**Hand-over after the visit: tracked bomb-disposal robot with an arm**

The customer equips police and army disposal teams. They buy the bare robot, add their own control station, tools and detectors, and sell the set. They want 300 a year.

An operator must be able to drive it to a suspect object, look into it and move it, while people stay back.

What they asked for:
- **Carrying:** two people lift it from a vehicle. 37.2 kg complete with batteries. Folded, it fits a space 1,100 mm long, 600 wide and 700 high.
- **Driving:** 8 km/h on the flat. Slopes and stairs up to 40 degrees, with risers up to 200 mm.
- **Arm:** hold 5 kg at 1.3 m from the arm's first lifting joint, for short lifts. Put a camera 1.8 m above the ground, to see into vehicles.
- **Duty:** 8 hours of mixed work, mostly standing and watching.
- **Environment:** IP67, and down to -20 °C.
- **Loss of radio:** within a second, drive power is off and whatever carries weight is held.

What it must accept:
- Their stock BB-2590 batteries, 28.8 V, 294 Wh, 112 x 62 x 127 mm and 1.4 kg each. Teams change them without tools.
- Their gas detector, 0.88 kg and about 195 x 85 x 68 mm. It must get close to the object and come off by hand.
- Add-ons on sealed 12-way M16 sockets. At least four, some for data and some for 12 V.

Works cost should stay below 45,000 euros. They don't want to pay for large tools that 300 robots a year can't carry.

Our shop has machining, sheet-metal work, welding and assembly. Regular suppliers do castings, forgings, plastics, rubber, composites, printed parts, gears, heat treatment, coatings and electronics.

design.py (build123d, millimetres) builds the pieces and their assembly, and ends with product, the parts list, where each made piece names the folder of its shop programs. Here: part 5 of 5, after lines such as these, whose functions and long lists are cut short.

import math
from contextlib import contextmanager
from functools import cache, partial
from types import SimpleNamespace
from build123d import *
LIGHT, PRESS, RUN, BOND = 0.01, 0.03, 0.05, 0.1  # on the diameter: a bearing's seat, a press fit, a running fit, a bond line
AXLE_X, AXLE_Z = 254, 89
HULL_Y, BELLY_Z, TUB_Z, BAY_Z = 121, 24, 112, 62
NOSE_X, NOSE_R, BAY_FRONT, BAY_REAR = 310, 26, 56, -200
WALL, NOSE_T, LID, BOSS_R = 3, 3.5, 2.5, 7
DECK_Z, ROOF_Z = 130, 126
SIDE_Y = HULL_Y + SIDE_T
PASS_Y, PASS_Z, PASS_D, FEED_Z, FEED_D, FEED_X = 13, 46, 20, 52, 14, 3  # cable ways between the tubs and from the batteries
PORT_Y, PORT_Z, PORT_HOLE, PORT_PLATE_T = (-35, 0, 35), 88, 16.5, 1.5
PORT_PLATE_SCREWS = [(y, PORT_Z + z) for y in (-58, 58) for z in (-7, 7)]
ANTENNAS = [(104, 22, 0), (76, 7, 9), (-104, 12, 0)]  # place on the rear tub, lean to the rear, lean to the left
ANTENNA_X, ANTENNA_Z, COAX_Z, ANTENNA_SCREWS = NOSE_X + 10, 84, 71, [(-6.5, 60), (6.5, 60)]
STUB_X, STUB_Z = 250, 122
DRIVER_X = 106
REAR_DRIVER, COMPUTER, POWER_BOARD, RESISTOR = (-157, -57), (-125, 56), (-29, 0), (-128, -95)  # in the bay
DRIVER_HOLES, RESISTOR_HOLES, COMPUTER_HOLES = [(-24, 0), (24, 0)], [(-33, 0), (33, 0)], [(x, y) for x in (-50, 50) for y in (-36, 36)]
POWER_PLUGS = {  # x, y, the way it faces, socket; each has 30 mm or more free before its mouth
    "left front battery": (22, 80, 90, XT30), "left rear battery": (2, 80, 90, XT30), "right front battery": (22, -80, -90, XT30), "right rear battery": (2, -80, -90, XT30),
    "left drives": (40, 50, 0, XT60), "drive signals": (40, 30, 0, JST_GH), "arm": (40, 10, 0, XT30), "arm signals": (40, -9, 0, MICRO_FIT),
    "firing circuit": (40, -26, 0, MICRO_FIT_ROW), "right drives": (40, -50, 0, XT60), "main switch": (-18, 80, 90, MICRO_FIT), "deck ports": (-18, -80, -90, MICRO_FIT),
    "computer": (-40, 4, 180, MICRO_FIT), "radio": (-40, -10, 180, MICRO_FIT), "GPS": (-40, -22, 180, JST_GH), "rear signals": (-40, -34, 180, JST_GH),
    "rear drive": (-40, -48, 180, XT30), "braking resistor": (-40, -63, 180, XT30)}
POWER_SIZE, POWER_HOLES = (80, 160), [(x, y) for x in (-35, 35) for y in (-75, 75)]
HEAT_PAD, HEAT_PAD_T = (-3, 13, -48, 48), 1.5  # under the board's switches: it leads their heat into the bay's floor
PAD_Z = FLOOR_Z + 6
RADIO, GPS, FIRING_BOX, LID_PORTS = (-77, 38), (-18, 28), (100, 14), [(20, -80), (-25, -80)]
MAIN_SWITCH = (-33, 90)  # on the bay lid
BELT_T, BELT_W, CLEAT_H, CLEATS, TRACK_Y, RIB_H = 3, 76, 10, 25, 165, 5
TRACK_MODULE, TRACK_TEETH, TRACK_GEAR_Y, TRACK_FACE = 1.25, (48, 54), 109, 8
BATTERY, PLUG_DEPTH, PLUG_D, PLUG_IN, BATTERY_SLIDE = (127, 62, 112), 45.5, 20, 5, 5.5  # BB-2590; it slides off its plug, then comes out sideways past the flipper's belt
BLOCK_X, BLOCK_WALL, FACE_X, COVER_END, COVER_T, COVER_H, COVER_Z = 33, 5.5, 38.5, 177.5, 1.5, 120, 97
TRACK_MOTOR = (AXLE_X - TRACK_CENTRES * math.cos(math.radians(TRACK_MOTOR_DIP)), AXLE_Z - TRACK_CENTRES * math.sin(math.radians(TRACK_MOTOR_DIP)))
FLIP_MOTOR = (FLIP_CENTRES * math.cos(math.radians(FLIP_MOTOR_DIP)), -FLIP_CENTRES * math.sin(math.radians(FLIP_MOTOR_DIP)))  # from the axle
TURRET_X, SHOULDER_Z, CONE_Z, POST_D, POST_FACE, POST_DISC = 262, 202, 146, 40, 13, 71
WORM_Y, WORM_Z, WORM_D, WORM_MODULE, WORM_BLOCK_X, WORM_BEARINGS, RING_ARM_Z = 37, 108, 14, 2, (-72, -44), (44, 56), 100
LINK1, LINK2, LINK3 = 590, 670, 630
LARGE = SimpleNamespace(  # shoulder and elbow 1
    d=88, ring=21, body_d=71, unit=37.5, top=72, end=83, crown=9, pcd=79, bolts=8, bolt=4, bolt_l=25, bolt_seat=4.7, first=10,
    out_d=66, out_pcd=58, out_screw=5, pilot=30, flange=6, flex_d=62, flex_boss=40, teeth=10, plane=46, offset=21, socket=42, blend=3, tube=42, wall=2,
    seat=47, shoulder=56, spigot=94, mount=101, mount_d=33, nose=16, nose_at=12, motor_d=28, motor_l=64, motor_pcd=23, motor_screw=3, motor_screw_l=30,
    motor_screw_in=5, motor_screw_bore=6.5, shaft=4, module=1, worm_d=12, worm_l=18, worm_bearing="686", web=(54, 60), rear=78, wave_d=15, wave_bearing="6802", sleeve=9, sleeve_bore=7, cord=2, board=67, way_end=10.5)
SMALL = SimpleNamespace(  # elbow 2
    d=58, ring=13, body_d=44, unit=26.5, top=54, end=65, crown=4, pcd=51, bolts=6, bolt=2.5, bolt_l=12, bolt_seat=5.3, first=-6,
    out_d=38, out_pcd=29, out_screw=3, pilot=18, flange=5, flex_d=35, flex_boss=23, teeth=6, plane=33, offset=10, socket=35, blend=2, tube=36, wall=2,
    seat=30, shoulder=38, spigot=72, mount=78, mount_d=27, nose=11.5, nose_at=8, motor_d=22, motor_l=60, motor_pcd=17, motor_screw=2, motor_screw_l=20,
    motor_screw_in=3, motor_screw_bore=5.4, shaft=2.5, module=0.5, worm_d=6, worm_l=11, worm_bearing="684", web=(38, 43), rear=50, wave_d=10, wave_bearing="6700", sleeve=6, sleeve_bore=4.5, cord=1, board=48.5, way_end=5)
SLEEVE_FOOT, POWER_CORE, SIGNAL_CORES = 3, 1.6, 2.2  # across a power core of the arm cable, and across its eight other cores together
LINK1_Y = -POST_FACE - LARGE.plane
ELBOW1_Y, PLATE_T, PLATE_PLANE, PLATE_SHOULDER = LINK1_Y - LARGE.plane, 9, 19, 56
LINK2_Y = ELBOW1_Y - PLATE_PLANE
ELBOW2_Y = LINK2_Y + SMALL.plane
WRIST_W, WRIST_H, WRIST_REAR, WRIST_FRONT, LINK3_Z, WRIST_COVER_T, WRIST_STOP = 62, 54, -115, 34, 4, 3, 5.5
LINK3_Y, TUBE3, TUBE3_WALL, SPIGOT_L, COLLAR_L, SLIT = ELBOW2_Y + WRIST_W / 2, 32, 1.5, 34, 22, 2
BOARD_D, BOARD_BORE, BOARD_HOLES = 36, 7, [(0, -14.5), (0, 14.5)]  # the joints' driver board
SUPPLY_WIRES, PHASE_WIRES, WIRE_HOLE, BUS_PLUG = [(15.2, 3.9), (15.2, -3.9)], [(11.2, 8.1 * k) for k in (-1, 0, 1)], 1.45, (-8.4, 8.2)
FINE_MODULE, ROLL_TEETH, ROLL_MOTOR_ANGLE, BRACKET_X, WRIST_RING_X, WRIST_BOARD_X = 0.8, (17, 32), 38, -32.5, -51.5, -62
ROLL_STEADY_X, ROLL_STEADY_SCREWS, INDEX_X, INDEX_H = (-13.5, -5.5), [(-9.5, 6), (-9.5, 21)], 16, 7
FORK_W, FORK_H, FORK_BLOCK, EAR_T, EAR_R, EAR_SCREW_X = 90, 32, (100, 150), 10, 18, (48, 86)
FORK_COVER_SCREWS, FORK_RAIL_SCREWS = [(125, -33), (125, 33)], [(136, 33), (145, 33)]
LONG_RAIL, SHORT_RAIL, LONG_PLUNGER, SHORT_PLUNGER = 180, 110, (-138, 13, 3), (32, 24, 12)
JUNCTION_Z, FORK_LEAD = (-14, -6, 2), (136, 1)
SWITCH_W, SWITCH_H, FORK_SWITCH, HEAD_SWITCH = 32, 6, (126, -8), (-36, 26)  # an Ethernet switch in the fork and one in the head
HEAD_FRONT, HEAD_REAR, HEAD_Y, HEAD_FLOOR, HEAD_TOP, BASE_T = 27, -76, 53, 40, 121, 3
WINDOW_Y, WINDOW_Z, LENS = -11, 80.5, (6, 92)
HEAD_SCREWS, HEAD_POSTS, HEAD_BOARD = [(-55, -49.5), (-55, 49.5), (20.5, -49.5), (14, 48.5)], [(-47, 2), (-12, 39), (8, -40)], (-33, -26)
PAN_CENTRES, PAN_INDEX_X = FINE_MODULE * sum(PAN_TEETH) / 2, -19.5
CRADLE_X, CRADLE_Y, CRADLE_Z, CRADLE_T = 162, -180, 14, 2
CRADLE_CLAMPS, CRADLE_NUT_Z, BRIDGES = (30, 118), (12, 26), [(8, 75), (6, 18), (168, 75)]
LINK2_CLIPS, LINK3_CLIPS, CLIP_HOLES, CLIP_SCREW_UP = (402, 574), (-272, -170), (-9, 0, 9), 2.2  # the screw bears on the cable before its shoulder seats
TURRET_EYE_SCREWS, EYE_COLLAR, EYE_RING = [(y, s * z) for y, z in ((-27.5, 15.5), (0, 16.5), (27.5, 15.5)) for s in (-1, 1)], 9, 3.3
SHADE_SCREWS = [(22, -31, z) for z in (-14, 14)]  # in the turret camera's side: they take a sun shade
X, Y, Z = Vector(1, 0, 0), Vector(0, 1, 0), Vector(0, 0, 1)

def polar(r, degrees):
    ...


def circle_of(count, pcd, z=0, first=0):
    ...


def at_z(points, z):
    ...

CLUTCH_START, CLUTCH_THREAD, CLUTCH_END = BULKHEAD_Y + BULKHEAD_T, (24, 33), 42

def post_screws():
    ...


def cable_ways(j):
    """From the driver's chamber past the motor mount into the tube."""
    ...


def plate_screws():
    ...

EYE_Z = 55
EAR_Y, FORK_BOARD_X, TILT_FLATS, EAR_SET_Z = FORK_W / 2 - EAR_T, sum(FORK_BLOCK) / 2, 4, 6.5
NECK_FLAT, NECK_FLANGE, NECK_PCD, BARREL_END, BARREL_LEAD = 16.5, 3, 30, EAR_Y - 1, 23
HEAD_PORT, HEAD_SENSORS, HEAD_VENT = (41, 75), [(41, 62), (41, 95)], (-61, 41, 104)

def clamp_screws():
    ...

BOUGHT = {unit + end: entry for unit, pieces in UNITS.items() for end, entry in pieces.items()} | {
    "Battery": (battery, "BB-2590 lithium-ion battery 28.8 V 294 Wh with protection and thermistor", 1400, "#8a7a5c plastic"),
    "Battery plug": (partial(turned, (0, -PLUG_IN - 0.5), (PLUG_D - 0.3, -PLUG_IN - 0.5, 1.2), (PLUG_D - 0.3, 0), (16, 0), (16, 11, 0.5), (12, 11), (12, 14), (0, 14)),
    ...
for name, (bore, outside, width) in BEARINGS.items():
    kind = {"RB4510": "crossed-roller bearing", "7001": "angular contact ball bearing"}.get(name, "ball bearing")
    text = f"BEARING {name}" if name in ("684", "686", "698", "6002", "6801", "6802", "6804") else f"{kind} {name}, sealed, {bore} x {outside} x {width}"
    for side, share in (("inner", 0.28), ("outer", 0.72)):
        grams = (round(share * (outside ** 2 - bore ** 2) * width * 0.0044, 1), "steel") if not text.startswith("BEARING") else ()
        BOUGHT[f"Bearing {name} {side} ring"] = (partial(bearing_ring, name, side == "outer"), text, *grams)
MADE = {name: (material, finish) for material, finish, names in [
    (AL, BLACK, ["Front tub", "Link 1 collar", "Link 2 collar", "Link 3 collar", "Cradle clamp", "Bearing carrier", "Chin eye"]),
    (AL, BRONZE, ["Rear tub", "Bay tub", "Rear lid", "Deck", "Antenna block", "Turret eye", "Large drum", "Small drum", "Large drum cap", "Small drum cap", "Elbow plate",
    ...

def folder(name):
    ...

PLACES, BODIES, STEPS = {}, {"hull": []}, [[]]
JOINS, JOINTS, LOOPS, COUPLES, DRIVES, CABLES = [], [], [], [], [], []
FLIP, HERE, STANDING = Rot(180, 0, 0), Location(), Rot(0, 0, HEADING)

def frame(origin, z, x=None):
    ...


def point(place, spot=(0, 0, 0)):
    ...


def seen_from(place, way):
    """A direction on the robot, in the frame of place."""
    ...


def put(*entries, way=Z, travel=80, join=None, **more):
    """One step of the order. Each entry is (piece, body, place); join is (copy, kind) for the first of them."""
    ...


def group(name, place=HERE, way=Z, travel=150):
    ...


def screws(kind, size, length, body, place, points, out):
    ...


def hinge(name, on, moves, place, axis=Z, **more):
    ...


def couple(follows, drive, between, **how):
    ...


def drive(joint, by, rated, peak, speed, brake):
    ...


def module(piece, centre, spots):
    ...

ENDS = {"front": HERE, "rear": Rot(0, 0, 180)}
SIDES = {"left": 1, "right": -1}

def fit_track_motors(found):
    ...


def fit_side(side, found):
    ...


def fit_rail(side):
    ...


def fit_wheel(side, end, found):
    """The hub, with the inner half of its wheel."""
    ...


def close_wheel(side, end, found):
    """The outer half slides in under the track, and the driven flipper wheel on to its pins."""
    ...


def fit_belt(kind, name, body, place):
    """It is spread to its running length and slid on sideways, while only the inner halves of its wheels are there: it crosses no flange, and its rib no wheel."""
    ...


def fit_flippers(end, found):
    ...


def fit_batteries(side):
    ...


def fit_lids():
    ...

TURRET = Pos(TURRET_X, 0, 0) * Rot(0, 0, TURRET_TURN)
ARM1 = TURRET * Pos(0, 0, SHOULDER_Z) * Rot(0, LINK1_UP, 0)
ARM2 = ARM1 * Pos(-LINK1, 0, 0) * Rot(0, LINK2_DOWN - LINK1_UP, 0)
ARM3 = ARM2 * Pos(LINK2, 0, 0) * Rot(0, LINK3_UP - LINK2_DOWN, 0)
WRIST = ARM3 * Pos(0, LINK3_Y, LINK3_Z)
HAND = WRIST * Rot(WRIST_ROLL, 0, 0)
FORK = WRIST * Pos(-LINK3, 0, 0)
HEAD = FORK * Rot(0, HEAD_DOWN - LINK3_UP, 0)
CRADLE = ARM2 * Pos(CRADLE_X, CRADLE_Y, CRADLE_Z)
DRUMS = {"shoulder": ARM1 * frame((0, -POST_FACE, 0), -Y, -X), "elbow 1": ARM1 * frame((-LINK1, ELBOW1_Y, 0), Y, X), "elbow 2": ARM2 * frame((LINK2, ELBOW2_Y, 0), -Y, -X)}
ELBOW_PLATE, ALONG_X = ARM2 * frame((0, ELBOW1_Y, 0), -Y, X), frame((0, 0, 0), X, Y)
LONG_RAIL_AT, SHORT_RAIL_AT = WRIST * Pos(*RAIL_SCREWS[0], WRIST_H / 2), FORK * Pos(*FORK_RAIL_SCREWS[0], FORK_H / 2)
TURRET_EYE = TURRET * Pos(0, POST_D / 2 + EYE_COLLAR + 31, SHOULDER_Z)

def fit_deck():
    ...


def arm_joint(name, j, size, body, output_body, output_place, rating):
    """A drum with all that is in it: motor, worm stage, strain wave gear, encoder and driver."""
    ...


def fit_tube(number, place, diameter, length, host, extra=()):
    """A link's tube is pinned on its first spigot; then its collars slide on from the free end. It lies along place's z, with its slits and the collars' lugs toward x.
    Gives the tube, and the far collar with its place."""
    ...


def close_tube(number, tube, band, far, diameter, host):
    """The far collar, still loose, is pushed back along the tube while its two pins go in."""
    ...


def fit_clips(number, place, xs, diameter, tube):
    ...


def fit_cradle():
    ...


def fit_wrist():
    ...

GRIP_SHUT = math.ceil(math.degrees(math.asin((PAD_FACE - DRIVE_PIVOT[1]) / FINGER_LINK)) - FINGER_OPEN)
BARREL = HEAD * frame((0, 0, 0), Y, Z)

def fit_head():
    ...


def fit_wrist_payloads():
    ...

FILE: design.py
def fit_arm():
    link1, link2, link3 = ARM1 * Pos(0, LINK1_Y, -LARGE.offset), ARM2 * Pos(0, LINK2_Y, -SMALL.offset), WRIST
    clamps = [link2 * frame((CRADLE_X + x + COLLAR_L / 2, 0, 0), -X, -Z) for x in CRADLE_CLAMPS]
    with group("link 1", TURRET, [-Y * 5, Z * 300]):
        with group("shoulder"):
            root = arm_joint("shoulder", LARGE, "Large", "link 1", "turret", TURRET * frame((0, -POST_FACE, SHOULDER_Z), -Y, X), (140, 229, 28))
        tube, *far = fit_tube(1, link1 * frame((-LARGE.shoulder, 0, 0), -X, Z), LARGE.tube, LINK1 - 2 * LARGE.shoulder, root)
        with group("elbow 1", ARM1, -X, 160):
            end = arm_joint("elbow 1", LARGE, "Large", "link 1", "link 2", ARM2 * frame((0, ELBOW1_Y, 0), Y, X), (140, 229, 28))
        close_tube(1, tube, *far, LARGE.tube, end)
    screws("Cap", 5, 14, "turret", TURRET, post_screws(), Y)
    with group("turret camera", TURRET, Y, 20):
        case, front = put(("Turret eye", "turret", TURRET_EYE)), TURRET_EYE * ALONG_X
        put(("Turret camera", "turret", front * Pos(0, 0, -12)), join=(case, "glue"))
        put(("Turret O-ring", "turret", TURRET_EYE * frame((0, -31 - EYE_COLLAR - EYE_RING, 0), -Y)), travel=15)
        put(("Turret window", "turret", front * Pos(0, 0, 38)), join=(case, "glue"))
        put(("Turret bezel", "turret", front * Pos(0, 0, 40)))
        screws("Cap", 2, 8, "turret", front, at_z(TURRET_EYE_SCREWS, 41.5), Z)
        screws("Cap", 2, 4, "turret", TURRET_EYE, SHADE_SCREWS, -Y)
    # The camera is tilted by hand and held by this screw; it is listed with the turret
    screws("Set", 4, 10, "turret", TURRET, [(-POST_D / 2 + RUN / 2, POST_D / 2 - 8, SHOULDER_Z)], -X)
    with group("forearm", ARM2, -Y):
        with group("elbow 2"):
            end = arm_joint("elbow 2", SMALL, "Small", "link 2", "link 3", ARM3 * frame((0, ELBOW2_Y, 0), -Y, X), (14, 36, 45))
        tube, *far = fit_tube(2, link2 * frame((LINK2 - SMALL.shoulder, 0, 0), -X, Z), SMALL.tube, LINK2 - PLATE_SHOULDER - SMALL.shoulder, end, [("Cradle clamp", p) for p in clamps[::-1]])
        with group("elbow plate", ARM2, -X, 50):
            root = put(("Elbow plate", "link 2", ELBOW_PLATE))
        close_tube(2, tube, *far, SMALL.tube, root)
        fit_clips(2, link2, LINK2_CLIPS, SMALL.tube, tube)
        fit_cradle()
        for place in clamps:
            screws("Cap", 4, 12, "link 2", place, clamp_screws(), -Y)
        fit_wrist()
        tube, *far = fit_tube(3, link3 * frame((WRIST_REAR, 0, 0), -X, -Z), TUBE3, LINK3 - FORK_BLOCK[1] + WRIST_REAR, "Wrist housing-1")
        with group("head", ARM3, -X):
            fork = fit_head()
        close_tube(3, tube, *far, TUBE3, fork)
        fit_clips(3, link3, LINK3_CLIPS, TUBE3, tube)
        fit_wrist_payloads()
    screws("Cap", 5, 12, "link 2", ELBOW_PLATE, at_z([p[:2] for p in plate_screws()], PLATE_T - 3), Z)
    hinge("shoulder", "turret", "link 1", ARM1 * Pos(0, -POST_FACE - 5, 0), Y, range=[-20, 200])
    hinge("elbow 1", "link 1", "link 2", ARM2 * Pos(0, ELBOW1_Y + 5, 0), -Y, range=[-5, 335], after={"shoulder": 70})
    hinge("elbow 2", "link 2", "link 3", ARM3 * Pos(0, ELBOW2_Y - 4, 0), Y, range=[0, 340], after={"shoulder": 70, "elbow 1": 160})

def build():
    found = {}
    front = put(("Front tub", "hull", HERE))
    fit_track_motors(found)
    with group("bay", way=-X):
        bay = put(("Bay tub", "hull", HERE))
        module("Servo controller", REAR_DRIVER, DRIVER_HOLES)
        module("Computer", COMPUTER, COMPUTER_HOLES)
        module("Braking resistor", RESISTOR, RESISTOR_HOLES)
        put(("Heat pad", "hull", Pos(*POWER_BOARD, PAD_Z - HEAT_PAD_T)), join=(bay, "glue"))
        module("Power board", POWER_BOARD, POWER_HOLES)
    with group("tail", way=-X):
        rear = put(("Rear tub", "hull", ENDS["rear"]))
        tail = ENDS["rear"] * frame((NOSE_X, 0, 0), X, Y)
        put(("Port plate", "hull", tail))
        screws("Button", 3, 6, "hull", tail, at_z(PORT_PLATE_SCREWS, PORT_PLATE_T), Z)
        put(*[("Payload port", "hull", tail * Pos(y, PORT_Z, PORT_PLATE_T)) for y in PORT_Y])
        put(*[("Port nut", "hull", ENDS["rear"] * frame((NOSE_X - NOSE_T, y, PORT_Z), -X)) for y in PORT_Y], travel=15)
    for x, way, tub in ((BAY_FRONT + WALL, X, front), (BAY_REAR - WALL, -X, rear)):
        for s in (1, -1):
            place = frame((x, s * PASS_Y, PASS_Z), way)
            put(("Grommet", "hull", place), way=[Z * 8, seen_from(place, Z * 90)], join=(tub, "press"))
    for side in SIDES:
        fit_side(side, found)
    for side, s in SIDES.items():
        for end in ENDS:
            fit_wheel(side, end, found)
        strap = fit_belt("Track", f"{side} track", "hull", frame((0, s * TRACK_Y, AXLE_Z), Y * s, X))
        for end in ENDS:
            close_wheel(side, end, found)
        fit_rail(side)
        couple(f"{side} track pinion", f"{side} track", [found[side, "pinion"], found[side, "gear"]], ratio=-TRACK_TEETH[1] / TRACK_TEETH[0])
        for halves in zip(found[side, "rear", "wheel"], found[side, "front", "wheel"]):
            couple(f"{side} rear wheel", f"{side} track", list(halves), belt=strap)
        drive(f"{side} track", found[side, "motor"], 14, 20, 1870, True)
    for end in ENDS:
        fit_flippers(end, found)
    for side in SIDES:
        fit_batteries(side)
    fit_lids()
    fit_deck()
    fit_arm()
    wire_hull()
    wire_arm()
    wire_payloads()


# ---------------------------------------------------------------- cables

def run(body, place, *spots, bend=0):
    return [(body, Vector(point(place, spot)), bend) for spot in spots]


def coil(body, place, radii, start, sweep, heights):
    """Turns about place's z, from the first radius and height to the second."""
    count = round(abs(sweep) / 45)
    share = lambda pair, k: pair[0] + (pair[1] - pair[0]) * k / count
    return run(body, place, *[(*polar(share(radii, k) / math.cos(math.pi / 8), start + sweep * k / count), share(heights, k)) for k in range(count + 1)], bend=max(radii))


def cable(d, *runs, finish="black rubber"):
    """A cable from corner to corner; each corner is rounded to four diameters or to its run's bend, or as far as there is room."""
    bodies, corners, bends = zip(*[stop for stops in runs for stop in stops])
    legs = [b - a for a, b in zip(corners, corners[1:])]
    setbacks = [0, *(max(4 * d, bend) * math.tan(math.radians(a.get_angle(b)) / 2) for a, b, bend in zip(legs, legs[1:], bends[1:])), 0]
    shares = [min(1, leg.length / max(a + b, 1e-6)) for leg, a, b in zip(legs, setbacks, setbacks[1:])]
    setbacks = [s * min(a, b) for s, a, b in zip(setbacks, [1, *shares], [*shares, 1])]
    through = []
    for k, leg in enumerate(legs):
        way = leg.normalized()
        for body, spot in ((bodies[k], corners[k] + way * setbacks[k]), (bodies[k + 1], corners[k + 1] - way * setbacks[k + 1])):
            if not through or math.dist(through[-1][1], tuple(spot)) > 0.5:
                through.append([body, [round(v, 2) for v in spot], [round(v, 4) for v in way]])
    CABLES.append({"d": d, "finish": finish, "through": through})


def power_plug(name, reach):
    """On the power board's plug, and so far out from it."""
    x, y, facing, _ = POWER_PLUGS[name]
    return [(POWER_BOARD[0] + x + dx, POWER_BOARD[1] + y + dy, PAD_Z + 4) for dx, dy in ((0, 0), polar(reach, facing))]


def wire_hull():
    hull = partial(run, "hull", HERE)
    front, rear, plug_y, inlet, outlet = BAY_FRONT, BAY_REAR, SIDE_Y + PLUG_DEPTH, DRIVER_X - 20, DRIVER_X + 20
    (track_x, track_z), motor_x, motor_z = TRACK_MOTOR, AXLE_X + FLIP_MOTOR[0], AXLE_Z + FLIP_MOTOR[1]
    for side, s in SIDES.items():
        for end, e in (("front", 1), ("rear", -1)):
            cable(5, hull(*power_plug(f"{side} {end} battery", 9), (FEED_X * e, 106 * s, FEED_Z), (FEED_X * e, plug_y * s, FEED_Z), (FEED_X * e, plug_y * s, COVER_Z), ((BLOCK_X - 14) * e, plug_y * s, COVER_Z)))
        cable(5, hull(*power_plug(f"{side} drives", 16), (32, 16.5 * s, 43.5), (inlet, 16.5 * s, 43.5)))
        cable(5, hull((DRIVER_X, 43 * s, 42), (DRIVER_X, 57 * s, 42)))
        cable(5, hull((outlet, 75 * s, 42), (146, 75 * s, 42), (150, 40 * s, track_z), (track_x - 29, 40 * s, track_z)))
        cable(3, hull((outlet, 66 * s, 44), (140, 66 * s, 44), (146, 15 * s, track_z), (track_x - 24.5, 15 * s, track_z)))
        cable(3, hull((outlet, 61 * s, 39), (136, 61 * s, 39), (140, 5 * s, track_z), (track_x - 20, 5 * s, track_z)))
    cable(3, hull(*power_plug("drive signals", 10), (26, 15, 50.5), (70, 15, 50.5), (77, 23, 46), (inlet, 23, 46)))
    cable(3, hull((DRIVER_X, 7, 44), (DRIVER_X, -7, 44)))
    for d, y, x, to, r in ((5, 11, 239, 55, 20), (3, 16, 234.5, 77, 19.5), (3, 19.5, 231, 90, 16)):
        cable(d, hull((outlet, y, 41), (140, y, 41), (165, y, 30), (x, y, 30), (x, to, motor_z), (motor_x - r, to, motor_z)))
    cable(3, hull((outlet - 6, 12, 49), (outlet - 6, 12, 72), (165, -45, 93), (215, -45, 93), (AXLE_X - 20, -45, AXLE_Z)))
    cable(4, hull((DRIVER_X + 8, -25, 49), (DRIVER_X + 8, -25, WORM_Z), (DRIVER_X + 8, WORM_Y - 15, WORM_Z)))
    to_turret = lambda y, z, lane: [(front + 14, y, z), (90, lane, 60), (130, lane, 60), (172, lane, 86), (216, lane, 86), (238, lane, 74), (TURRET_X + 8, lane, 74), (TURRET_X + 8, lane, RING_ARM_Z)]
    cable(4, hull(*power_plug("arm", 12), (40, 8.7, 46.5), *to_turret(8.7, 46.5, 4.5)))
    cable(3, hull(*power_plug("arm signals", 12), (40, -8.5, 43.5), *to_turret(-8.5, 43.5, 0)))
    cable(4, hull((COMPUTER[0] + 46, 24, 48.8), (-60, 24, 48.8), (-30, -9.7, 48.8), *to_turret(-9.7, 48.8, -4.5)))
    cable(3, hull(*power_plug("firing circuit", 10), (40, -15, 50.5), (front + 14, -15, 50.5), (*FIRING_BOX, 90), (*FIRING_BOX, DECK_Z + 6)))
    cable(5, hull(*power_plug("rear drive", 20), (-115, -50, 42), (REAR_DRIVER[0] + 20, -50, 42)))
    cable(3, hull(*power_plug("rear signals", 30), (-120, -42, 44), (REAR_DRIVER[0] + 20, -42, 44)))
    cable(4, hull(*power_plug("braking resistor", 43), (-112, RESISTOR[1] + 15, 41)))
    for d, x, (y, z), to, r in ((5, -150, (-12, 42.5), -55, 20), (3, -160, (-17, 45), -77, 19.5), (3, -168, (-15.5, 49.5), -90, 16)):
        cable(d, hull((x, REAR_DRIVER[1] + 18, z - 3), (x, y, z), (rear - 22, y, z), (-238, to, motor_z), (r - motor_x, to, motor_z)))
    cable(3, hull((-144, REAR_DRIVER[1] + 18, 46), (-144, -10, 48), (rear - 16, -10, 48), (-220, 45, AXLE_Z), (20 - AXLE_X, 45, AXLE_Z)))
    cable(4, hull(*power_plug("computer", 26), (-95, COMPUTER[1] - 40, 41)))
    into_radio = lambda y: [(RADIO[0] + 1.8, y, 51), (RADIO[0] + 1.8, y, BAY_Z + 9.5)]
    cable(3, hull(*power_plug("radio", 16), (-85, 6, 51), (RADIO[0] + 1.8, 14, 51), *into_radio(RADIO[1] - 1.7)))
    cable(3, hull((COMPUTER[0] + 46, 66, 48), (-56, 66, 48), (-56, RADIO[1] + 1.7, 51), *into_radio(RADIO[1] + 1.7)))
    cable(3, hull(*power_plug("GPS", 12), (-81, -22, 56), (*GPS, 54), (*GPS, BAY_Z + 9.5)))
    for (x, y), lane in zip(LID_PORTS, (-102, -98)):
        cable(3, hull(*power_plug("deck ports", -lane - POWER_SIZE[1] / 2), (-40, lane, 54), (x, lane, 48), (x, y, 44), (x, y, BAY_Z - 7.5)))
    cable(3, hull(*power_plug("main switch", 30), (MAIN_SWITCH[0] + 5, 110, 48), (*MAIN_SWITCH, 42), (*MAIN_SWITCH, BAY_Z - 7.5)))
    slots = [(PASS_Y + y, PASS_Z + z) for y, z, _ in circle_of(6, 9)]
    for y, (dy, dz), x, lane in zip(PORT_Y, slots[3:], (-120, -130, -140), (-1, 2.5, 6)):
        cable(3, hull((x, COMPUTER[1] - 40, dz), (x, lane, dz), (-168, lane, dz), (-186, dy, dz), (-214, dy, dz), (-250, y, 70), (-282, y, PORT_Z), (11 - PORT_PLATE_T - NOSE_X, y, PORT_Z)))
    for k, ((y, *lean), (dy, dz)) in enumerate(zip(ANTENNAS, slots[2::-1])):
        start = (RADIO[0] - 2.2 - k % 2, RADIO[1] - 2.2 + 2.2 * k)
        lead = [(*start, BAY_Z + 9.5), (*start, 56.5), (-172, dy, 56.5), (-190, dy, dz), (-212, dy, dz)]
        cable(2, hull(*lead, (-226, dy, 104), (-270, -y * 0.2, 114), (-295, -y * 0.3, 114), (-295, -y, 114), (-292, -y, COAX_Z), (-ANTENNA_X, -y, COAX_Z), (-ANTENNA_X, -y, ANTENNA_Z - 8)))
    cable(5, hull((7.5 - STUB_X, 0, STUB_Z + 8), (-195, 8, STUB_Z + 14), (-150, RADIO[1] - 8, 92), (RADIO[0] - 16, RADIO[1], 88)))


def drum_way(name, j, body, k):
    """From the driver's chamber, past the motor mount, to the middle of the motor."""
    y, z = cable_ways(j)[k]
    return run(body, DRUMS[name], (j.seat, y, z), (j.mount - 8, y, z), (j.mount + 2, y, z + 2.8), (j.mount + j.motor_l / 2, y, z + 2.8))


def past_motor(name, j, body):
    y, z = cable_ways(j)[0]
    return drum_way(name, j, body, 0) + run(body, DRUMS[name], (j.mount + j.motor_l + 30, y, z + 2.8), (j.mount + j.motor_l + 70, j.offset, j.plane))


def in_grommet(name, j, body):
    return run(body, DRUMS[name], (0, 0, j.board + 2.6))


def over_board(name, j, body):
    """The board's grommet grips the arm cable, so all its twist lies in the sleeve, and nothing moves under the cap. From the grommet its bare cores arch
    over the board, on the side away from the plugs, and go down past its edge into the cable way; three taps feed the board."""
    drum, (y, z), edge, top = partial(run, body, DRUMS[name]), cable_ways(j)[0], BOARD_D / 2 + (3.8 if j is LARGE else 2.3), j.board + 10
    turn = math.degrees(math.asin(y / edge))
    plan = lambda along, across, height: (*(Vector(*polar(along, turn)) + Vector(*polar(across, turn + 90)) + Z * height),)
    for d, across, out in ((SIGNAL_CORES, 0, -0.8), (POWER_CORE, 0.82, 0.95), (POWER_CORE, -0.82, 0.95)):
        down = plan(edge + out, across, z + out)
        cable(d, drum(plan(-out, across, j.board + 2.6), plan(-out, across, top + out), plan(edge + out, across, top + out), down, (j.seat, y + across, z + out)))
    for across, spot in zip((0.82, -0.82), SUPPLY_WIRES):
        cable(POWER_CORE, drum(plan(5, across, top + 0.95), (*spot, top + 0.95), (*spot, j.board + 1.6)))
    cable(1.2, drum(plan(6, 0, top + 0.6), (*BUS_PLUG, top + 1.5), (*BUS_PLUG, j.board + 7.9)))


def wire_arm():
    for name, j, body, brake in (("shoulder", LARGE, "link 1", 18), ("elbow 1", LARGE, "link 1", 18), ("elbow 2", SMALL, "link 2", 15)):
        drum, (y, z) = partial(run, body, DRUMS[name]), cable_ways(j)[1]
        board_edge = [(-2, BOARD_D / 2 + 0.5, j.board), (9.5, y, j.board)] if j is LARGE else [(6, y, j.board)]
        cable(4, drum(*board_edge, (15.5, y, z)), drum_way(name, j, body, 1), drum((j.mount + j.motor_l + brake + 3, y, z + 2)))
        over_board(name, j, body)
    cable(4, run("turret", TURRET, (0, 0, RING_ARM_Z + 50), (0, 0, SHOULDER_Z)), in_grommet("shoulder", LARGE, "link 1"))
    cable(2, run("turret", TURRET, (3.5, 0, RING_ARM_Z + 50), (3.5, 0, SHOULDER_Z)), run("turret", TURRET_EYE, (3.5, -26, 0)))
    cable(4, past_motor("shoulder", LARGE, "link 1"), past_motor("elbow 1", LARGE, "link 1")[::-1])
    cable(4, in_grommet("elbow 1", LARGE, "link 1"), run("link 2", ELBOW_PLATE, (0, 0, 0), (0, -2, PLATE_PLANE), (60, -SMALL.offset, PLATE_PLANE)), past_motor("elbow 2", SMALL, "link 2")[::-1])
    wrist, fork, head = partial(run, "link 3", WRIST), partial(run, "link 3", FORK), partial(run, "head", HEAD)
    cable(4, in_grommet("elbow 2", SMALL, "link 2"), wrist((0, -19, -LINK3_Z), (-36, -19, -LINK3_Z), (WRIST_BOARD_X + 15, -19, -8)))
    cable(2, wrist((WRIST_BOARD_X, -10, 8), (WRIST_BOARD_X, 6, 8)))
    cable(2, wrist((WRIST_BOARD_X + 1, -10, -5), (WRIST_BOARD_X + 1, 0, -4.5), (WRIST_RING_X, 0, -4.5)))
    cable(2, run("wrist", HAND, (WRIST_RING_X + 24, 0, 0), (-5, 0, 0)))
    through_bracket = lambda y, z: [(-10, y, z), (-48, y, z)]
    cable(2, wrist((INDEX_X - 2.5, 2, -20), (6, 8, -20), *through_bracket(17.5, -13.5), (WRIST_BOARD_X + 8, 4, -12), (WRIST_BOARD_X + 8, -10, -12)))
    switch_top = SWITCH_H - FORK_H / 2
    cable(2, wrist((9, 0, -38), (4, 0, -36), (4, 0, -19), (-2, 12, -21), *through_bracket(20.3, -10.7), (-80, 14, -8), (-94, 5, -4), (-140, 5, -4)),
          fork((FORK_BLOCK[1] + 36, 5, -4), (140, 3, -3), (138, 2, switch_top)))
    cable(4, wrist((WRIST_BOARD_X - 16, -19, 7), (-88, -12, 3), (-94, -4, 0), (-140, 0, 0)), fork((FORK_BLOCK[1] + 36, 0, 0), (FORK_BOARD_X + 18, 0, 3)))
    cable(2, fork((FORK_BOARD_X + 12, -8, 5), (FORK_BOARD_X + 12, -8, switch_top)))
    cable(2, fork((FORK_BOARD_X - 8, 5, switch_top), (FORK_BOARD_X - 8, 8, 5)))
    # The head's cable lies 1.375 times round the tilt barrel, and the coil opens out to 30 mm of radius as the head tilts back by 185 degrees
    turns = coil("neck", BARREL, (19.5, 22.5), 225, 495, (31, BARREL_LEAD + 0.5))
    cable(3, fork((FORK_BOARD_X - 8, 13, 5), (FORK_BOARD_X - 12, 13.5, -13.5), (84, 13.5, -13.5), (40, 31, -19.5), (0, 31, -20)), turns,
          run("neck", BARREL, (22, 27, BARREL_LEAD), (0, 27, BARREL_LEAD), (0, 7.6, BARREL_LEAD)))
    cable(2, run("neck", BARREL, (0, 11.4, 21), (0, 11.4, 12.5), (8.3, 8.3, 7), (11.8, 0, 2)), run("neck", HEAD, (0, 0, 24), (0, 0, 45)))
    board = lambda dx, dy: (HEAD_BOARD[0] + dx, HEAD_BOARD[1] + dy, HEAD_FLOOR + 7)
    switch = lambda dx, dy, up=0: (HEAD_SWITCH[0] + dx, HEAD_SWITCH[1] + dy, HEAD_FLOOR + SWITCH_H + up)
    cable(2, head((0, -2, 70), (-6, -12, 70), (-33, -24, 70), board(0, -6)))
    cable(2, head((0, 2, 70), (-16, 30, 70), switch(4, 12, 24), switch(4, 12)))
    cable(2, head(board(0, -8), (HEAD_BOARD[0], -34, 90), (-8, -PAN_CENTRES, 90)))
    cable(2, head(board(4, 10), (HEAD_BOARD[0] + 4, -16, 62), (PAN_INDEX_X, -12, 62), (PAN_INDEX_X, -4, 62)))
    cable(2, head(switch(-12, -6), switch(-12, -6, 46), (-40, 20, 92)))
    cable(2, head(switch(-8, 12), (-44, HEAD_PORT[0], HEAD_PORT[1]), (HEAD_REAR + 11, *HEAD_PORT)))
    cable(2, head((10, -12, 80), (16, -12, 80), (16, -30, 80), (HEAD_FRONT - 4.5, -30, 80)))
    (y, low), (_, high) = HEAD_SENSORS
    cable(2, head((-22, LENS[0] + 20, 85), (-22, y + 4.5, 85), (-22, y + 4.5, low), (HEAD_FRONT - 28, y + 4.5, low)))
    cable(2, head((-12, LENS[0] + 20, high), (-12, y, high), (HEAD_FRONT - 22, y, high)))


def wire_payloads():
    """The three payload cables lie outside, in the clips. The detector's is gripped on link 2 and lies loosely in the clips of link 3;
    its loop over elbow 2 is long enough for the joint's whole range."""
    link2, link3, rail = partial(run, "link 2", ARM2 * Pos(0, LINK2_Y, -SMALL.offset)), partial(run, "link 3", WRIST), partial(run, "link 3", SHORT_RAIL_AT)
    z2, z3, (near, middle, far) = SMALL.tube / 2 + 8, TUBE3 / 2 + 8, CLIP_HOLES
    back, fore = LINK3_CLIPS
    loop = lambda y, rise, z: link3((back + 18, y, z3), (back - 18, y, z3), (back - 50 - rise / 3, y, z3 + rise / 2), (back - 60 - rise / 3, y + 14, z3 + rise), (back - 20, 50, z3 + rise),
                                    (back - 20, 57, FORK_H / 2 + z)) + rail((SHORT_RAIL - 10, 24, z))
    cable(5, run("link 2", CRADLE, (12, 10, 40), (-14, 10, 40), (-14, 52, 34), (20, 53, 40), (150, 53, 40)), link2((LINK2_CLIPS[0] - 30, middle, z2), (LINK2_CLIPS[1] + 20, middle, z2), (LINK2 - 14, 0, 50), (LINK2 - 10, 26, 92)),
          link3((-92, -24, 52), (fore + 30, near, z3)), loop(near, 64, JUNCTION_Z[2]))
    cable(5, link3((-97, 0, EYE_Z), (fore - 10, 0, EYE_Z - 6)), loop(middle, 44, JUNCTION_Z[1]))
    cable(5, run("link 3", LONG_RAIL_AT, (-26, 24, 10), (-26, 24, -36), (-36, 3, -36)), link3((fore + 44, 22, z3 + 2), (fore + 20, middle, z3), (fore - 28, middle, z3)), loop(far, 28, JUNCTION_Z[0]))
    lead_x = FORK_LEAD[0] - FORK_RAIL_SCREWS[0][0]
    cable(3, rail((SHORT_RAIL - 40, 24, FORK_LEAD[1] - FORK_H / 2), (lead_x, 24, FORK_LEAD[1] - FORK_H / 2)), run("link 3", FORK, (FORK_LEAD[0], 14, FORK_LEAD[1]), (FORK_LEAD[0] - 4, 4, SWITCH_H - FORK_H / 2)))


def copies(name):
    shape = BOUGHT[name][0]() if name in BOUGHT else globals()["make_" + folder(name)]()
    return [shape.moved(place) for place in PLACES[name]]


def described(name):
    if name in MADE:
        return {"folder": folder(name), "material": MADE[name][0], "finish": MADE[name][1]} | EXTRA.get(name, {})
    return dict(zip(("bought", "grams", "finish", "threads"), BOUGHT[name][1:])) | EXTRA.get(name, {})


EXTRA = {"Head window": {"material": "glass"}, "Clutch hub": {"threads": [{"male": True, "d": 30, "pitch": 1.5, "from": [0, 0, CLUTCH_THREAD[1]], "to": [0, 0, CLUTCH_THREAD[0]]}]},
         "Link 2 hose clamp": {"flexible": True}, "Link 3 hose clamp": {"flexible": True}} | {name: {"material": "rubber NBR"} for name in ("Grommet", "Feed seal", "Coax seal", "Barrel seal", "Board grommet", "Hub seal", "Axle seal", "Pan seal", "Turret seal", "Roll seal")}

if __name__ == "__main__":
    build()
    assembly = Compound(children=[
        *copies("Front tub"),  # Front tub
        *copies("Link 1 collar"),  # Link 1 collar
        *copies("Link 2 collar"),  # Link 2 collar
        *copies("Link 3 collar"),  # Link 3 collar
        *copies("Cradle clamp"),  # Cradle clamp
        *copies("Bearing carrier"),  # Bearing carrier
        *copies("Chin eye"),  # Chin eye
        *copies("Rear tub"),  # Rear tub
        *copies("Bay tub"),  # Bay tub
        *copies("Rear lid"),  # Rear lid
        *copies("Deck"),  # Deck
        *copies("Antenna block"),  # Antenna block
        *copies("Turret eye"),  # Turret eye
        *copies("Large drum"),  # Large drum
        *copies("Small drum"),  # Small drum
        *copies("Large drum cap"),  # Large drum cap
        *copies("Small drum cap"),  # Small drum cap
        *copies("Elbow plate"),  # Elbow plate
        *copies("Link 1 tube"),  # Link 1 tube
        *copies("Link 2 tube"),  # Link 2 tube
        *copies("Link 3 tube"),  # Link 3 tube
        *copies("Wrist housing"),  # Wrist housing
        *copies("Wrist nose"),  # Wrist nose
        *copies("Gripper eye"),  # Gripper eye
        *copies("Long tool rail"),  # Long tool rail
        *copies("Short tool rail"),  # Short tool rail
        *copies("Fork"),  # Fork
        *copies("Fork ear"),  # Fork ear
        *copies("Tilt barrel"),  # Tilt barrel
        *copies("Barrel plug"),  # Barrel plug
        *copies("Neck"),  # Neck
        *copies("Head base"),  # Head base
        *copies("Head shell"),  # Head shell
        *copies("Cradle bridge"),  # Cradle bridge
        *copies("Cover post"),  # Cover post
        *copies("Bearing spacer"),  # Bearing spacer
        *copies("Inner spacer"),  # Inner spacer
        *copies("Hub spacer"),  # Hub spacer
        *copies("Hub collar"),  # Hub collar
        *copies("Axle spacer"),  # Axle spacer
        *copies("Motor plate"),  # Motor plate
        *copies("Bulkhead"),  # Bulkhead
        *copies("Slew clamp"),  # Slew clamp
        *copies("Worm block"),  # Worm block
        *copies("Large motor mount"),  # Large motor mount
        *copies("Small motor mount"),  # Small motor mount
        *copies("Large cable sleeve"),  # Large cable sleeve
        *copies("Small cable sleeve"),  # Small cable sleeve
        *copies("Roll collar"),  # Roll collar
        *copies("Roll bracket"),  # Roll bracket
        *copies("Pan washer"),  # Pan washer
        *copies("Tip sleeve"),  # Tip sleeve
        *copies("Flipper steady"),  # Flipper steady
        *copies("Worm steady"),  # Worm steady
        *copies("Roll steady"),  # Roll steady
        *copies("Right side plate"),  # Right side plate
        *copies("Left side plate"),  # Left side plate
        *copies("Turret post"),  # Turret post
        *copies("Wheel hub"),  # Wheel hub
        *copies("Flipper axle"),  # Flipper axle
        *copies("Flipper plate"),  # Flipper plate
        *copies("Axle cap"),  # Axle cap
        *copies("Roll spindle"),  # Roll spindle
        *copies("Palm half"),  # Palm half
        *copies("Drive link"),  # Drive link
        *copies("Guide link"),  # Guide link
        *copies("Finger"),  # Finger
        *copies("Bay lid"),  # Bay lid
        *copies("Wrist cover"),  # Wrist cover
        *copies("Fork cover"),  # Fork cover
        *copies("Head face"),  # Head face
        *copies("Cradle"),  # Cradle
        *copies("Nose plate"),  # Nose plate
        *copies("Port plate"),  # Port plate
        *copies("Block face"),  # Block face
        *copies("Head bezel"),  # Head bezel
        *copies("Turret bezel"),  # Turret bezel
        *copies("Battery cover"),  # Battery cover
        *copies("Slip ring arm"),  # Slip ring arm
        *copies("Pan plate"),  # Pan plate
        *copies("Track gear"),  # Track gear
        *copies("Track pinion"),  # Track pinion
        *copies("Flipper gear"),  # Flipper gear
        *copies("Flipper pinion"),  # Flipper pinion
        *copies("Clutch hub"),  # Clutch hub
        *copies("Pressure plate"),  # Pressure plate
        *copies("Large wave shaft"),  # Large wave shaft
        *copies("Small wave shaft"),  # Small wave shaft
        *copies("Roll gear"),  # Roll gear
        *copies("Roll pinion"),  # Roll pinion
        *copies("Pan pinion"),  # Pan pinion
        *copies("Finger pin"),  # Finger pin
        *copies("Finger shaft"),  # Finger shaft
        *copies("Roller pin"),  # Roller pin
        *copies("Tube pin"),  # Tube pin
        *copies("Hub sleeve"),  # Hub sleeve
        *copies("Axle sleeve"),  # Axle sleeve
        *copies("Pan gear"),  # Pan gear
        *copies("Friction ring"),  # Friction ring
        *copies("Skid rail"),  # Skid rail
        *copies("Road roller"),  # Road roller
        *copies("Battery block"),  # Battery block
        *copies("Tip roller"),  # Tip roller
        *copies("Thrust ring"),  # Thrust ring
        *copies("Battery stop"),  # Battery stop
        *copies("Wheel half"),  # Wheel half
        *copies("Flipper wheel"),  # Flipper wheel
        *copies("Belt guide"),  # Belt guide
        *copies("Link 2 clip"),  # Link 2 clip
        *copies("Link 3 clip"),  # Link 3 clip
        *copies("Track belt"),  # Track belt
        *copies("Flipper belt"),  # Flipper belt
        *copies("Drum bumper"),  # Drum bumper
        *copies("Finger pad"),  # Finger pad
        *copies("Battery shim"),  # Battery shim
        *copies("Battery buffer"),  # Battery buffer
        *copies("Battery pad"),  # Battery pad
        *copies("Deck gasket"),  # Deck gasket
        *copies("Bay gasket"),  # Bay gasket
        *copies("Rear gasket"),  # Rear gasket
        *copies("Wrist gasket"),  # Wrist gasket
        *copies("Block gasket"),  # Block gasket
        *copies("Turret window"),  # Turret window
        *copies("Driver board"),  # Driver board
        *copies("Power board"),  # Power board
        *copies("Antenna base"),  # Antenna base
        *copies("Antenna whip"),  # Antenna whip
        *copies("Audio capsule"),  # Audio capsule
        *copies("Axle bush"),  # Axle bush
        *copies("Axle encoder"),  # Axle encoder
        *copies("Axle encoder magnet"),  # Axle encoder magnet
        *copies("Axle seal"),  # Axle seal
        *copies("Barrel seal"),  # Barrel seal
        *copies("Battery"),  # Battery
        *copies("Battery plug"),  # Battery plug
        *copies("Bearing 6002 inner ring"),  # Bearing 6002 inner ring
        *copies("Bearing 6002 outer ring"),  # Bearing 6002 outer ring
        *copies("Bearing 6700 inner ring"),  # Bearing 6700 inner ring
        *copies("Bearing 6700 outer ring"),  # Bearing 6700 outer ring
        *copies("Bearing 6704 inner ring"),  # Bearing 6704 inner ring
        *copies("Bearing 6704 outer ring"),  # Bearing 6704 outer ring
        *copies("Bearing 6706 inner ring"),  # Bearing 6706 inner ring
        *copies("Bearing 6706 outer ring"),  # Bearing 6706 outer ring
        *copies("Bearing 6801 inner ring"),  # Bearing 6801 inner ring
        *copies("Bearing 6801 outer ring"),  # Bearing 6801 outer ring
        *copies("Bearing 6802 inner ring"),  # Bearing 6802 inner ring
        *copies("Bearing 6802 outer ring"),  # Bearing 6802 outer ring
        *copies("Bearing 6804 inner ring"),  # Bearing 6804 inner ring
        *copies("Bearing 6804 outer ring"),  # Bearing 6804 outer ring
        *copies("Bearing 6806 inner ring"),  # Bearing 6806 inner ring
        *copies("Bearing 6806 outer ring"),  # Bearing 6806 outer ring
        *copies("Bearing 684 inner ring"),  # Bearing 684 inner ring
        *copies("Bearing 684 outer ring"),  # Bearing 684 outer ring
        *copies("Bearing 686 inner ring"),  # Bearing 686 inner ring
        *copies("Bearing 686 outer ring"),  # Bearing 686 outer ring
        *copies("Bearing 698 inner ring"),  # Bearing 698 inner ring
        *copies("Bearing 698 outer ring"),  # Bearing 698 outer ring
        *copies("Bearing 7001 inner ring"),  # Bearing 7001 inner ring
        *copies("Bearing 7001 outer ring"),  # Bearing 7001 outer ring
        *copies("Bearing RB4510 inner ring"),  # Bearing RB4510 inner ring
        *copies("Bearing RB4510 outer ring"),  # Bearing RB4510 outer ring
        *copies("Board grommet"),  # Board grommet
        *copies("Braking resistor"),  # Braking resistor
        *copies("Button screw M2.5x4"),  # Button screw M2.5x4
        *copies("Button screw M2.5x6"),  # Button screw M2.5x6
        *copies("Button screw M2.5x8"),  # Button screw M2.5x8
        *copies("Button screw M3x10"),  # Button screw M3x10
        *copies("Button screw M3x6"),  # Button screw M3x6
        *copies("Button screw M3x8"),  # Button screw M3x8
        *copies("Button screw M4x10"),  # Button screw M4x10
        *copies("Button screw M4x12"),  # Button screw M4x12
        *copies("Button screw M4x14"),  # Button screw M4x14
        *copies("Button screw M4x8"),  # Button screw M4x8
        *copies("Button screw M5x16"),  # Button screw M5x16
        *copies("Button screw M5x8"),  # Button screw M5x8
        *copies("Button screw M6x16"),  # Button screw M6x16
        *copies("Cap screw M2.5x20"),  # Cap screw M2.5x20
        *copies("Cap screw M2.5x12"),  # Cap screw M2.5x12
        *copies("Cap screw M2.5x6"),  # Cap screw M2.5x6
        *copies("Cap screw M2x20"),  # Cap screw M2x20
        *copies("Cap screw M2x4"),  # Cap screw M2x4
        *copies("Cap screw M2x5"),  # Cap screw M2x5
        *copies("Cap screw M2x6"),  # Cap screw M2x6
        *copies("Cap screw M2x8"),  # Cap screw M2x8
        *copies("Cap screw M3x10"),  # Cap screw M3x10
        *copies("Cap screw M3x14"),  # Cap screw M3x14
        *copies("Cap screw M3x16"),  # Cap screw M3x16
        *copies("Cap screw M3x18"),  # Cap screw M3x18
        *copies("Cap screw M3x30"),  # Cap screw M3x30
        *copies("Cap screw M3x6"),  # Cap screw M3x6
        *copies("Cap screw M3x8"),  # Cap screw M3x8
        *copies("Cap screw M4x12"),  # Cap screw M4x12
        *copies("Cap screw M4x16"),  # Cap screw M4x16
        *copies("Cap screw M4x25"),  # Cap screw M4x25
        *copies("Cap screw M5x12"),  # Cap screw M5x12
        *copies("Cap screw M5x14"),  # Cap screw M5x14
        *copies("Carrier O-ring"),  # Carrier O-ring
        *copies("Chin camera"),  # Chin camera
        *copies("Clinch nut"),  # Clinch nut
        *copies("Clip thumb screw"),  # Clip thumb screw
        *copies("Clutch nut"),  # Clutch nut
        *copies("Clutch pin"),  # Clutch pin
        *copies("Coax seal"),  # Coax seal
        *copies("Computer"),  # Computer
        *copies("Countersunk screw M2.5x8"),  # Countersunk screw M2.5x8
        *copies("Countersunk screw M3x10"),  # Countersunk screw M3x10
        *copies("Countersunk screw M3x8"),  # Countersunk screw M3x8
        *copies("Countersunk screw M4x10"),  # Countersunk screw M4x10
        *copies("Countersunk screw M4x12"),  # Countersunk screw M4x12
        *copies("Countersunk screw M4x16"),  # Countersunk screw M4x16
        *copies("Cover screw"),  # Cover screw
        *copies("Cradle knob"),  # Cradle knob
        *copies("Cradle thumb screw"),  # Cradle thumb screw
        *copies("Disc spring"),  # Disc spring
        *copies("Dowel"),  # Dowel
        *copies("Drive pin"),  # Drive pin
        *copies("Ethernet switch"),  # Ethernet switch
        *copies("Face rivet"),  # Face rivet
        *copies("Feed seal"),  # Feed seal
        *copies("Firing circuit"),  # Firing circuit
        *copies("Flipper cord"),  # Flipper cord
        *copies("Flipper gearmotor"),  # Flipper gearmotor
        *copies("Flipper gearmotor brake"),  # Flipper gearmotor brake
        *copies("Flipper gearmotor encoder"),  # Flipper gearmotor encoder
        *copies("Flipper gearmotor shaft"),  # Flipper gearmotor shaft
        *copies("Flipper needle bearing"),  # Flipper needle bearing
        *copies("GPS receiver"),  # GPS receiver
        *copies("Gas detector"),  # Gas detector
        *copies("Grip gearmotor"),  # Grip gearmotor
        *copies("Grip gearmotor shaft"),  # Grip gearmotor shaft
        *copies("Grip worm"),  # Grip worm
        *copies("Grip worm wheel"),  # Grip worm wheel
        *copies("Gripper camera"),  # Gripper camera
        *copies("Grommet"),  # Grommet
        *copies("Guide rivet"),  # Guide rivet
        *copies("Head knob"),  # Head knob
        *copies("Head latch"),  # Head latch
        *copies("Head vent"),  # Head vent
        *copies("Head window"),  # Head window
        *copies("Heat pad"),  # Heat pad
        *copies("Hose clamp worm"),  # Hose clamp worm
        *copies("Hub seal"),  # Hub seal
        *copies("Index magnet"),  # Index magnet
        *copies("Index switch"),  # Index switch
        *copies("Insert"),  # Insert
        *copies("Junction block"),  # Junction block
        *copies("LED array"),  # LED array
        *copies("Large O-ring"),  # Large O-ring
        *copies("Large arm motor"),  # Large arm motor
        *copies("Large arm motor brake"),  # Large arm motor brake
        *copies("Large arm motor encoder"),  # Large arm motor encoder
        *copies("Large arm motor shaft"),  # Large arm motor shaft
        *copies("Large circular spline"),  # Large circular spline
        *copies("Large encoder"),  # Large encoder
        *copies("Large encoder magnet"),  # Large encoder magnet
        *copies("Large flexspline"),  # Large flexspline
        *copies("Large wave generator"),  # Large wave generator
        *copies("Large worm"),  # Large worm
        *copies("Large worm wheel"),  # Large worm wheel

        *copies("Link 2 hose clamp"),  # Link 2 hose clamp
        *copies("Link 3 hose clamp"),  # Link 3 hose clamp
        *copies("Link washer"),  # Link washer
        *copies("Main switch"),  # Main switch
        *copies("Pan gearmotor"),  # Pan gearmotor
        *copies("Pan gearmotor shaft"),  # Pan gearmotor shaft
        *copies("Pan seal"),  # Pan seal
        *copies("Payload port"),  # Payload port
        *copies("Port nut"),  # Port nut
        *copies("Radio"),  # Radio
        *copies("Rail washer"),  # Rail washer
        *copies("Range finder"),  # Range finder
        *copies("Reducer O-ring"),  # Reducer O-ring
        *copies("Ring plunger"),  # Ring plunger
        *copies("Roll bush"),  # Roll bush
        *copies("Roll gearmotor"),  # Roll gearmotor
        *copies("Roll gearmotor brake"),  # Roll gearmotor brake
        *copies("Roll gearmotor encoder"),  # Roll gearmotor encoder
        *copies("Roll gearmotor shaft"),  # Roll gearmotor shaft
        *copies("Roll seal"),  # Roll seal
        *copies("Roller screw"),  # Roller screw
        *copies("Servo controller"),  # Servo controller
        *copies("Set screw M2.5x4"),  # Set screw M2.5x4
        *copies("Set screw M2.5x8"),  # Set screw M2.5x8
        *copies("Set screw M2x3"),  # Set screw M2x3
        *copies("Set screw M3x4"),  # Set screw M3x4
        *copies("Set screw M4x10"),  # Set screw M4x10
        *copies("Set screw M4x4"),  # Set screw M4x4
        *copies("Set screw M4x6"),  # Set screw M4x6
        *copies("Slip ring"),  # Slip ring
        *copies("Slip ring rotor"),  # Slip ring rotor
        *copies("Small O-ring"),  # Small O-ring
        *copies("Small arm motor"),  # Small arm motor
        *copies("Small arm motor brake"),  # Small arm motor brake
        *copies("Small arm motor encoder"),  # Small arm motor encoder
        *copies("Small arm motor shaft"),  # Small arm motor shaft
        *copies("Small circular spline"),  # Small circular spline
        *copies("Small encoder"),  # Small encoder
        *copies("Small encoder magnet"),  # Small encoder magnet
        *copies("Small flexspline"),  # Small flexspline
        *copies("Small reducer O-ring"),  # Small reducer O-ring
        *copies("Small wave generator"),  # Small wave generator
        *copies("Small worm"),  # Small worm
        *copies("Small worm wheel"),  # Small worm wheel
        *copies("Standoff"),  # Standoff
        *copies("Stub antenna"),  # Stub antenna
        *copies("Thrust bearing"),  # Thrust bearing
        *copies("Thrust bearing washer"),  # Thrust bearing washer
        *copies("Tilt gearmotor"),  # Tilt gearmotor
        *copies("Tilt gearmotor brake"),  # Tilt gearmotor brake
        *copies("Tilt gearmotor encoder"),  # Tilt gearmotor encoder
        *copies("Tilt gearmotor shaft"),  # Tilt gearmotor shaft
        *copies("Track cord"),  # Track cord
        *copies("Track gearmotor"),  # Track gearmotor
        *copies("Track gearmotor brake"),  # Track gearmotor brake
        *copies("Track gearmotor encoder"),  # Track gearmotor encoder
        *copies("Track gearmotor shaft"),  # Track gearmotor shaft
        *copies("Turret O-ring"),  # Turret O-ring
        *copies("Turret camera"),  # Turret camera
        *copies("Turret gearmotor"),  # Turret gearmotor
        *copies("Turret gearmotor brake"),  # Turret gearmotor brake
        *copies("Turret gearmotor encoder"),  # Turret gearmotor encoder
        *copies("Turret gearmotor shaft"),  # Turret gearmotor shaft
        *copies("Turret seal"),  # Turret seal
        *copies("Turret slip ring"),  # Turret slip ring
        *copies("Turret slip ring rotor"),  # Turret slip ring rotor
        *copies("Turret worm"),  # Turret worm
        *copies("Turret worm wheel"),  # Turret worm wheel
        *copies("Washer"),  # Washer
        *copies("Worm needle bearing"),  # Worm needle bearing
        *copies("Worm nut"),  # Worm nut
        *copies("Zoom camera"),  # Zoom camera
    ])

    product = {
        "name": "PackBot 525 tracked bomb-disposal robot",
        "yearly": 300,
        "pieces": {name: described(name) for name in PLACES},
        "bodies": BODIES,
        # Every screw gets thread locker, and one that goes through into a sealed space has a sealing ring under its head
        # A bearing's "press" is a light one, set with retaining compound; "glue" is epoxy, or retaining compound on shafts
        # Fork cover, head base, neck, wrist nose, antenna blocks, the tubes' spigots and the joints between tubs and side plates are bedded in non-setting sealant
        # A link's bored, slit tube is clamped on its spigots, and locked by the pins under its collars: with these out it comes off and bares the motor
        "joins": JOINS,
        "joints": JOINTS,
        "loops": LOOPS,
        "couples": COUPLES,
        "drives": DRIVES,
        "tools": [{"on": "Palm half-1", "at": point(HAND, (190, 0, 0)), "payload_kg": 5}],
        # Rails: 28.8 V, 40 A from four batteries, each behind a 15 A fuse and an ideal diode on the power board; from it the switched motor bus (28.8 V, 40 A),
        #   12 V 5 A (computer, radio, Ethernet switches, cameras, lamps, payload ports) and 5 V 2 A (GPS). The controllers and driver boards feed their own encoders.
        # Branches of the motor bus, each with its fuse: left and right drives (XT60, 40 A), arm (XT30, 10 A), rear drive (XT30, 15 A), firing circuit (4 A).
        # Branches of 12 V: deck ports (1 A) and arm (1.7 A) each lie behind an electronic fuse of 2 A, so that a short there leaves computer and radio (1.8 A) running.
        # Braking: above 36.6 V the power board's chopper puts the braking resistor (890 W, 24 A, 20 A fuse) across the motor bus. The track controllers brake with 19 A
        #   at the most, which returns 690 W from full speed and 130 J in all, and they fold that current back from 38 V, under the 40 V at which the suppressor begins.
        # Main switch: its cable enables both converters; with it off there is no heartbeat, so the motor bus is off too.
        # Stop: the computer's heartbeat holds the motor bus on; a stop command or 0.5 s without the radio link cuts it, and all brakes close.
        #   The 5 V stop line reaches the arm through 470 ohm, and each driver board divides it to 3.3 V or less, so no fault in the arm can stop the tracks.
        # Tracks (19 A each, 28 A peak), front and rear flippers (10 A peak): a servo controller each, with one cable to the motor, one to its brake and one to its encoder;
        #   each flipper axle's absolute encoder has a cable to its controller. Turret (4 A peak): a servo controller and one cable to motor, brake and encoder.
        #   CAN and the stop line come by the signal cables, and go from controller to controller.
        # Video: the computer's Ethernet switch has a cable to the radio and one of two channels to the turret slip ring. One channel serves the turret camera;
        #   the other goes up the arm to the fork's switch, and on through the neck's slip ring to the head's.
        # Arm cable (loose thin-wall ETFE cores in a braid, 4 across: two of 0.75 mm2 and 1.6 across for the motor bus, one of 0.25 and 1.0 across for 12 V, seven of 0.05 and 0.6 across
        #   for CAN, stop line and Ethernet): from the turret slip ring through sleeves and tubes to the fork. In each joint it twists along the axis, from the middle of the range by
        #   110 degrees over 80 mm at the shoulder and by 170 over 85 and 60 mm at the elbows. The computer keeps the arm under 10 A. Each driver board hangs on a tap of bus, CAN and stop line,
        #   from the wrist on behind a 2 A fuse in the tap; 12 V and Ethernet pass the boards by.
        # Shoulder, elbow 1 (8 A), elbow 2 (3 A): a driver board in each drum, with one cable to motor, brake and encoder; the output encoder sits under the board.
        # Wrist roll, grip (1.5 A): two driver boards in the wrist, the grip through the wrist's slip ring. Head tilt (0.5 A): the fork's board. Roll and tilt have their brakes on the motor's cable. Head pan (0.5 A): the head's board.
        # Homing: roll and pan have an index switch on their board's encoder plug, the tilt an absolute output encoder; the grip shuts until its current rises.
        # Fork's switch (12 V on each port): chin camera, and the junction block with the outside cables of gas detector, gripper camera and tool rail.
        # Head's switch (12 V on each port): head port and zoom camera, whose own ports switch the LED array and serve range finder and audio.
        # Radio: three coaxial cables inside the hull to the whips, and one outside to the stub antenna. Computer: the rear payload ports.
        # Signal plugs of the power board: Micro-Fit of two rows for 12 V, of one row for the firing circuit's 28.8 V, of two ways for the main switch; JST GH of four ways for 5 V, of five for the stop line.
        # A cable's way is deburred, and potted where it leaves a case without a grommet
        "cables": CABLES,
        "order": STEPS[0],
        "show": [
            {"move": {"front flippers": 40, "rear flippers": -35, "left track": 200, "right track": 200}, "seconds": 1},
            {"move": {"shoulder": 100, "elbow 1": 125, "elbow 2": 60, "head tilt": -40}, "seconds": 1.8},
            {"move": {"turret": 35, "head pan": -50, "wrist roll": 118}, "seconds": 1},
            {"move": {"grip": GRIP_SHUT}, "seconds": 0.8},
            {"move": {"turret": 0, "shoulder": 60, "elbow 1": 90, "head pan": 0}, "seconds": 1.4},
        ],
        "spec": {"grams": 37200, "volts": 28.8, "ip": 67, "run_hours": 8},
    }
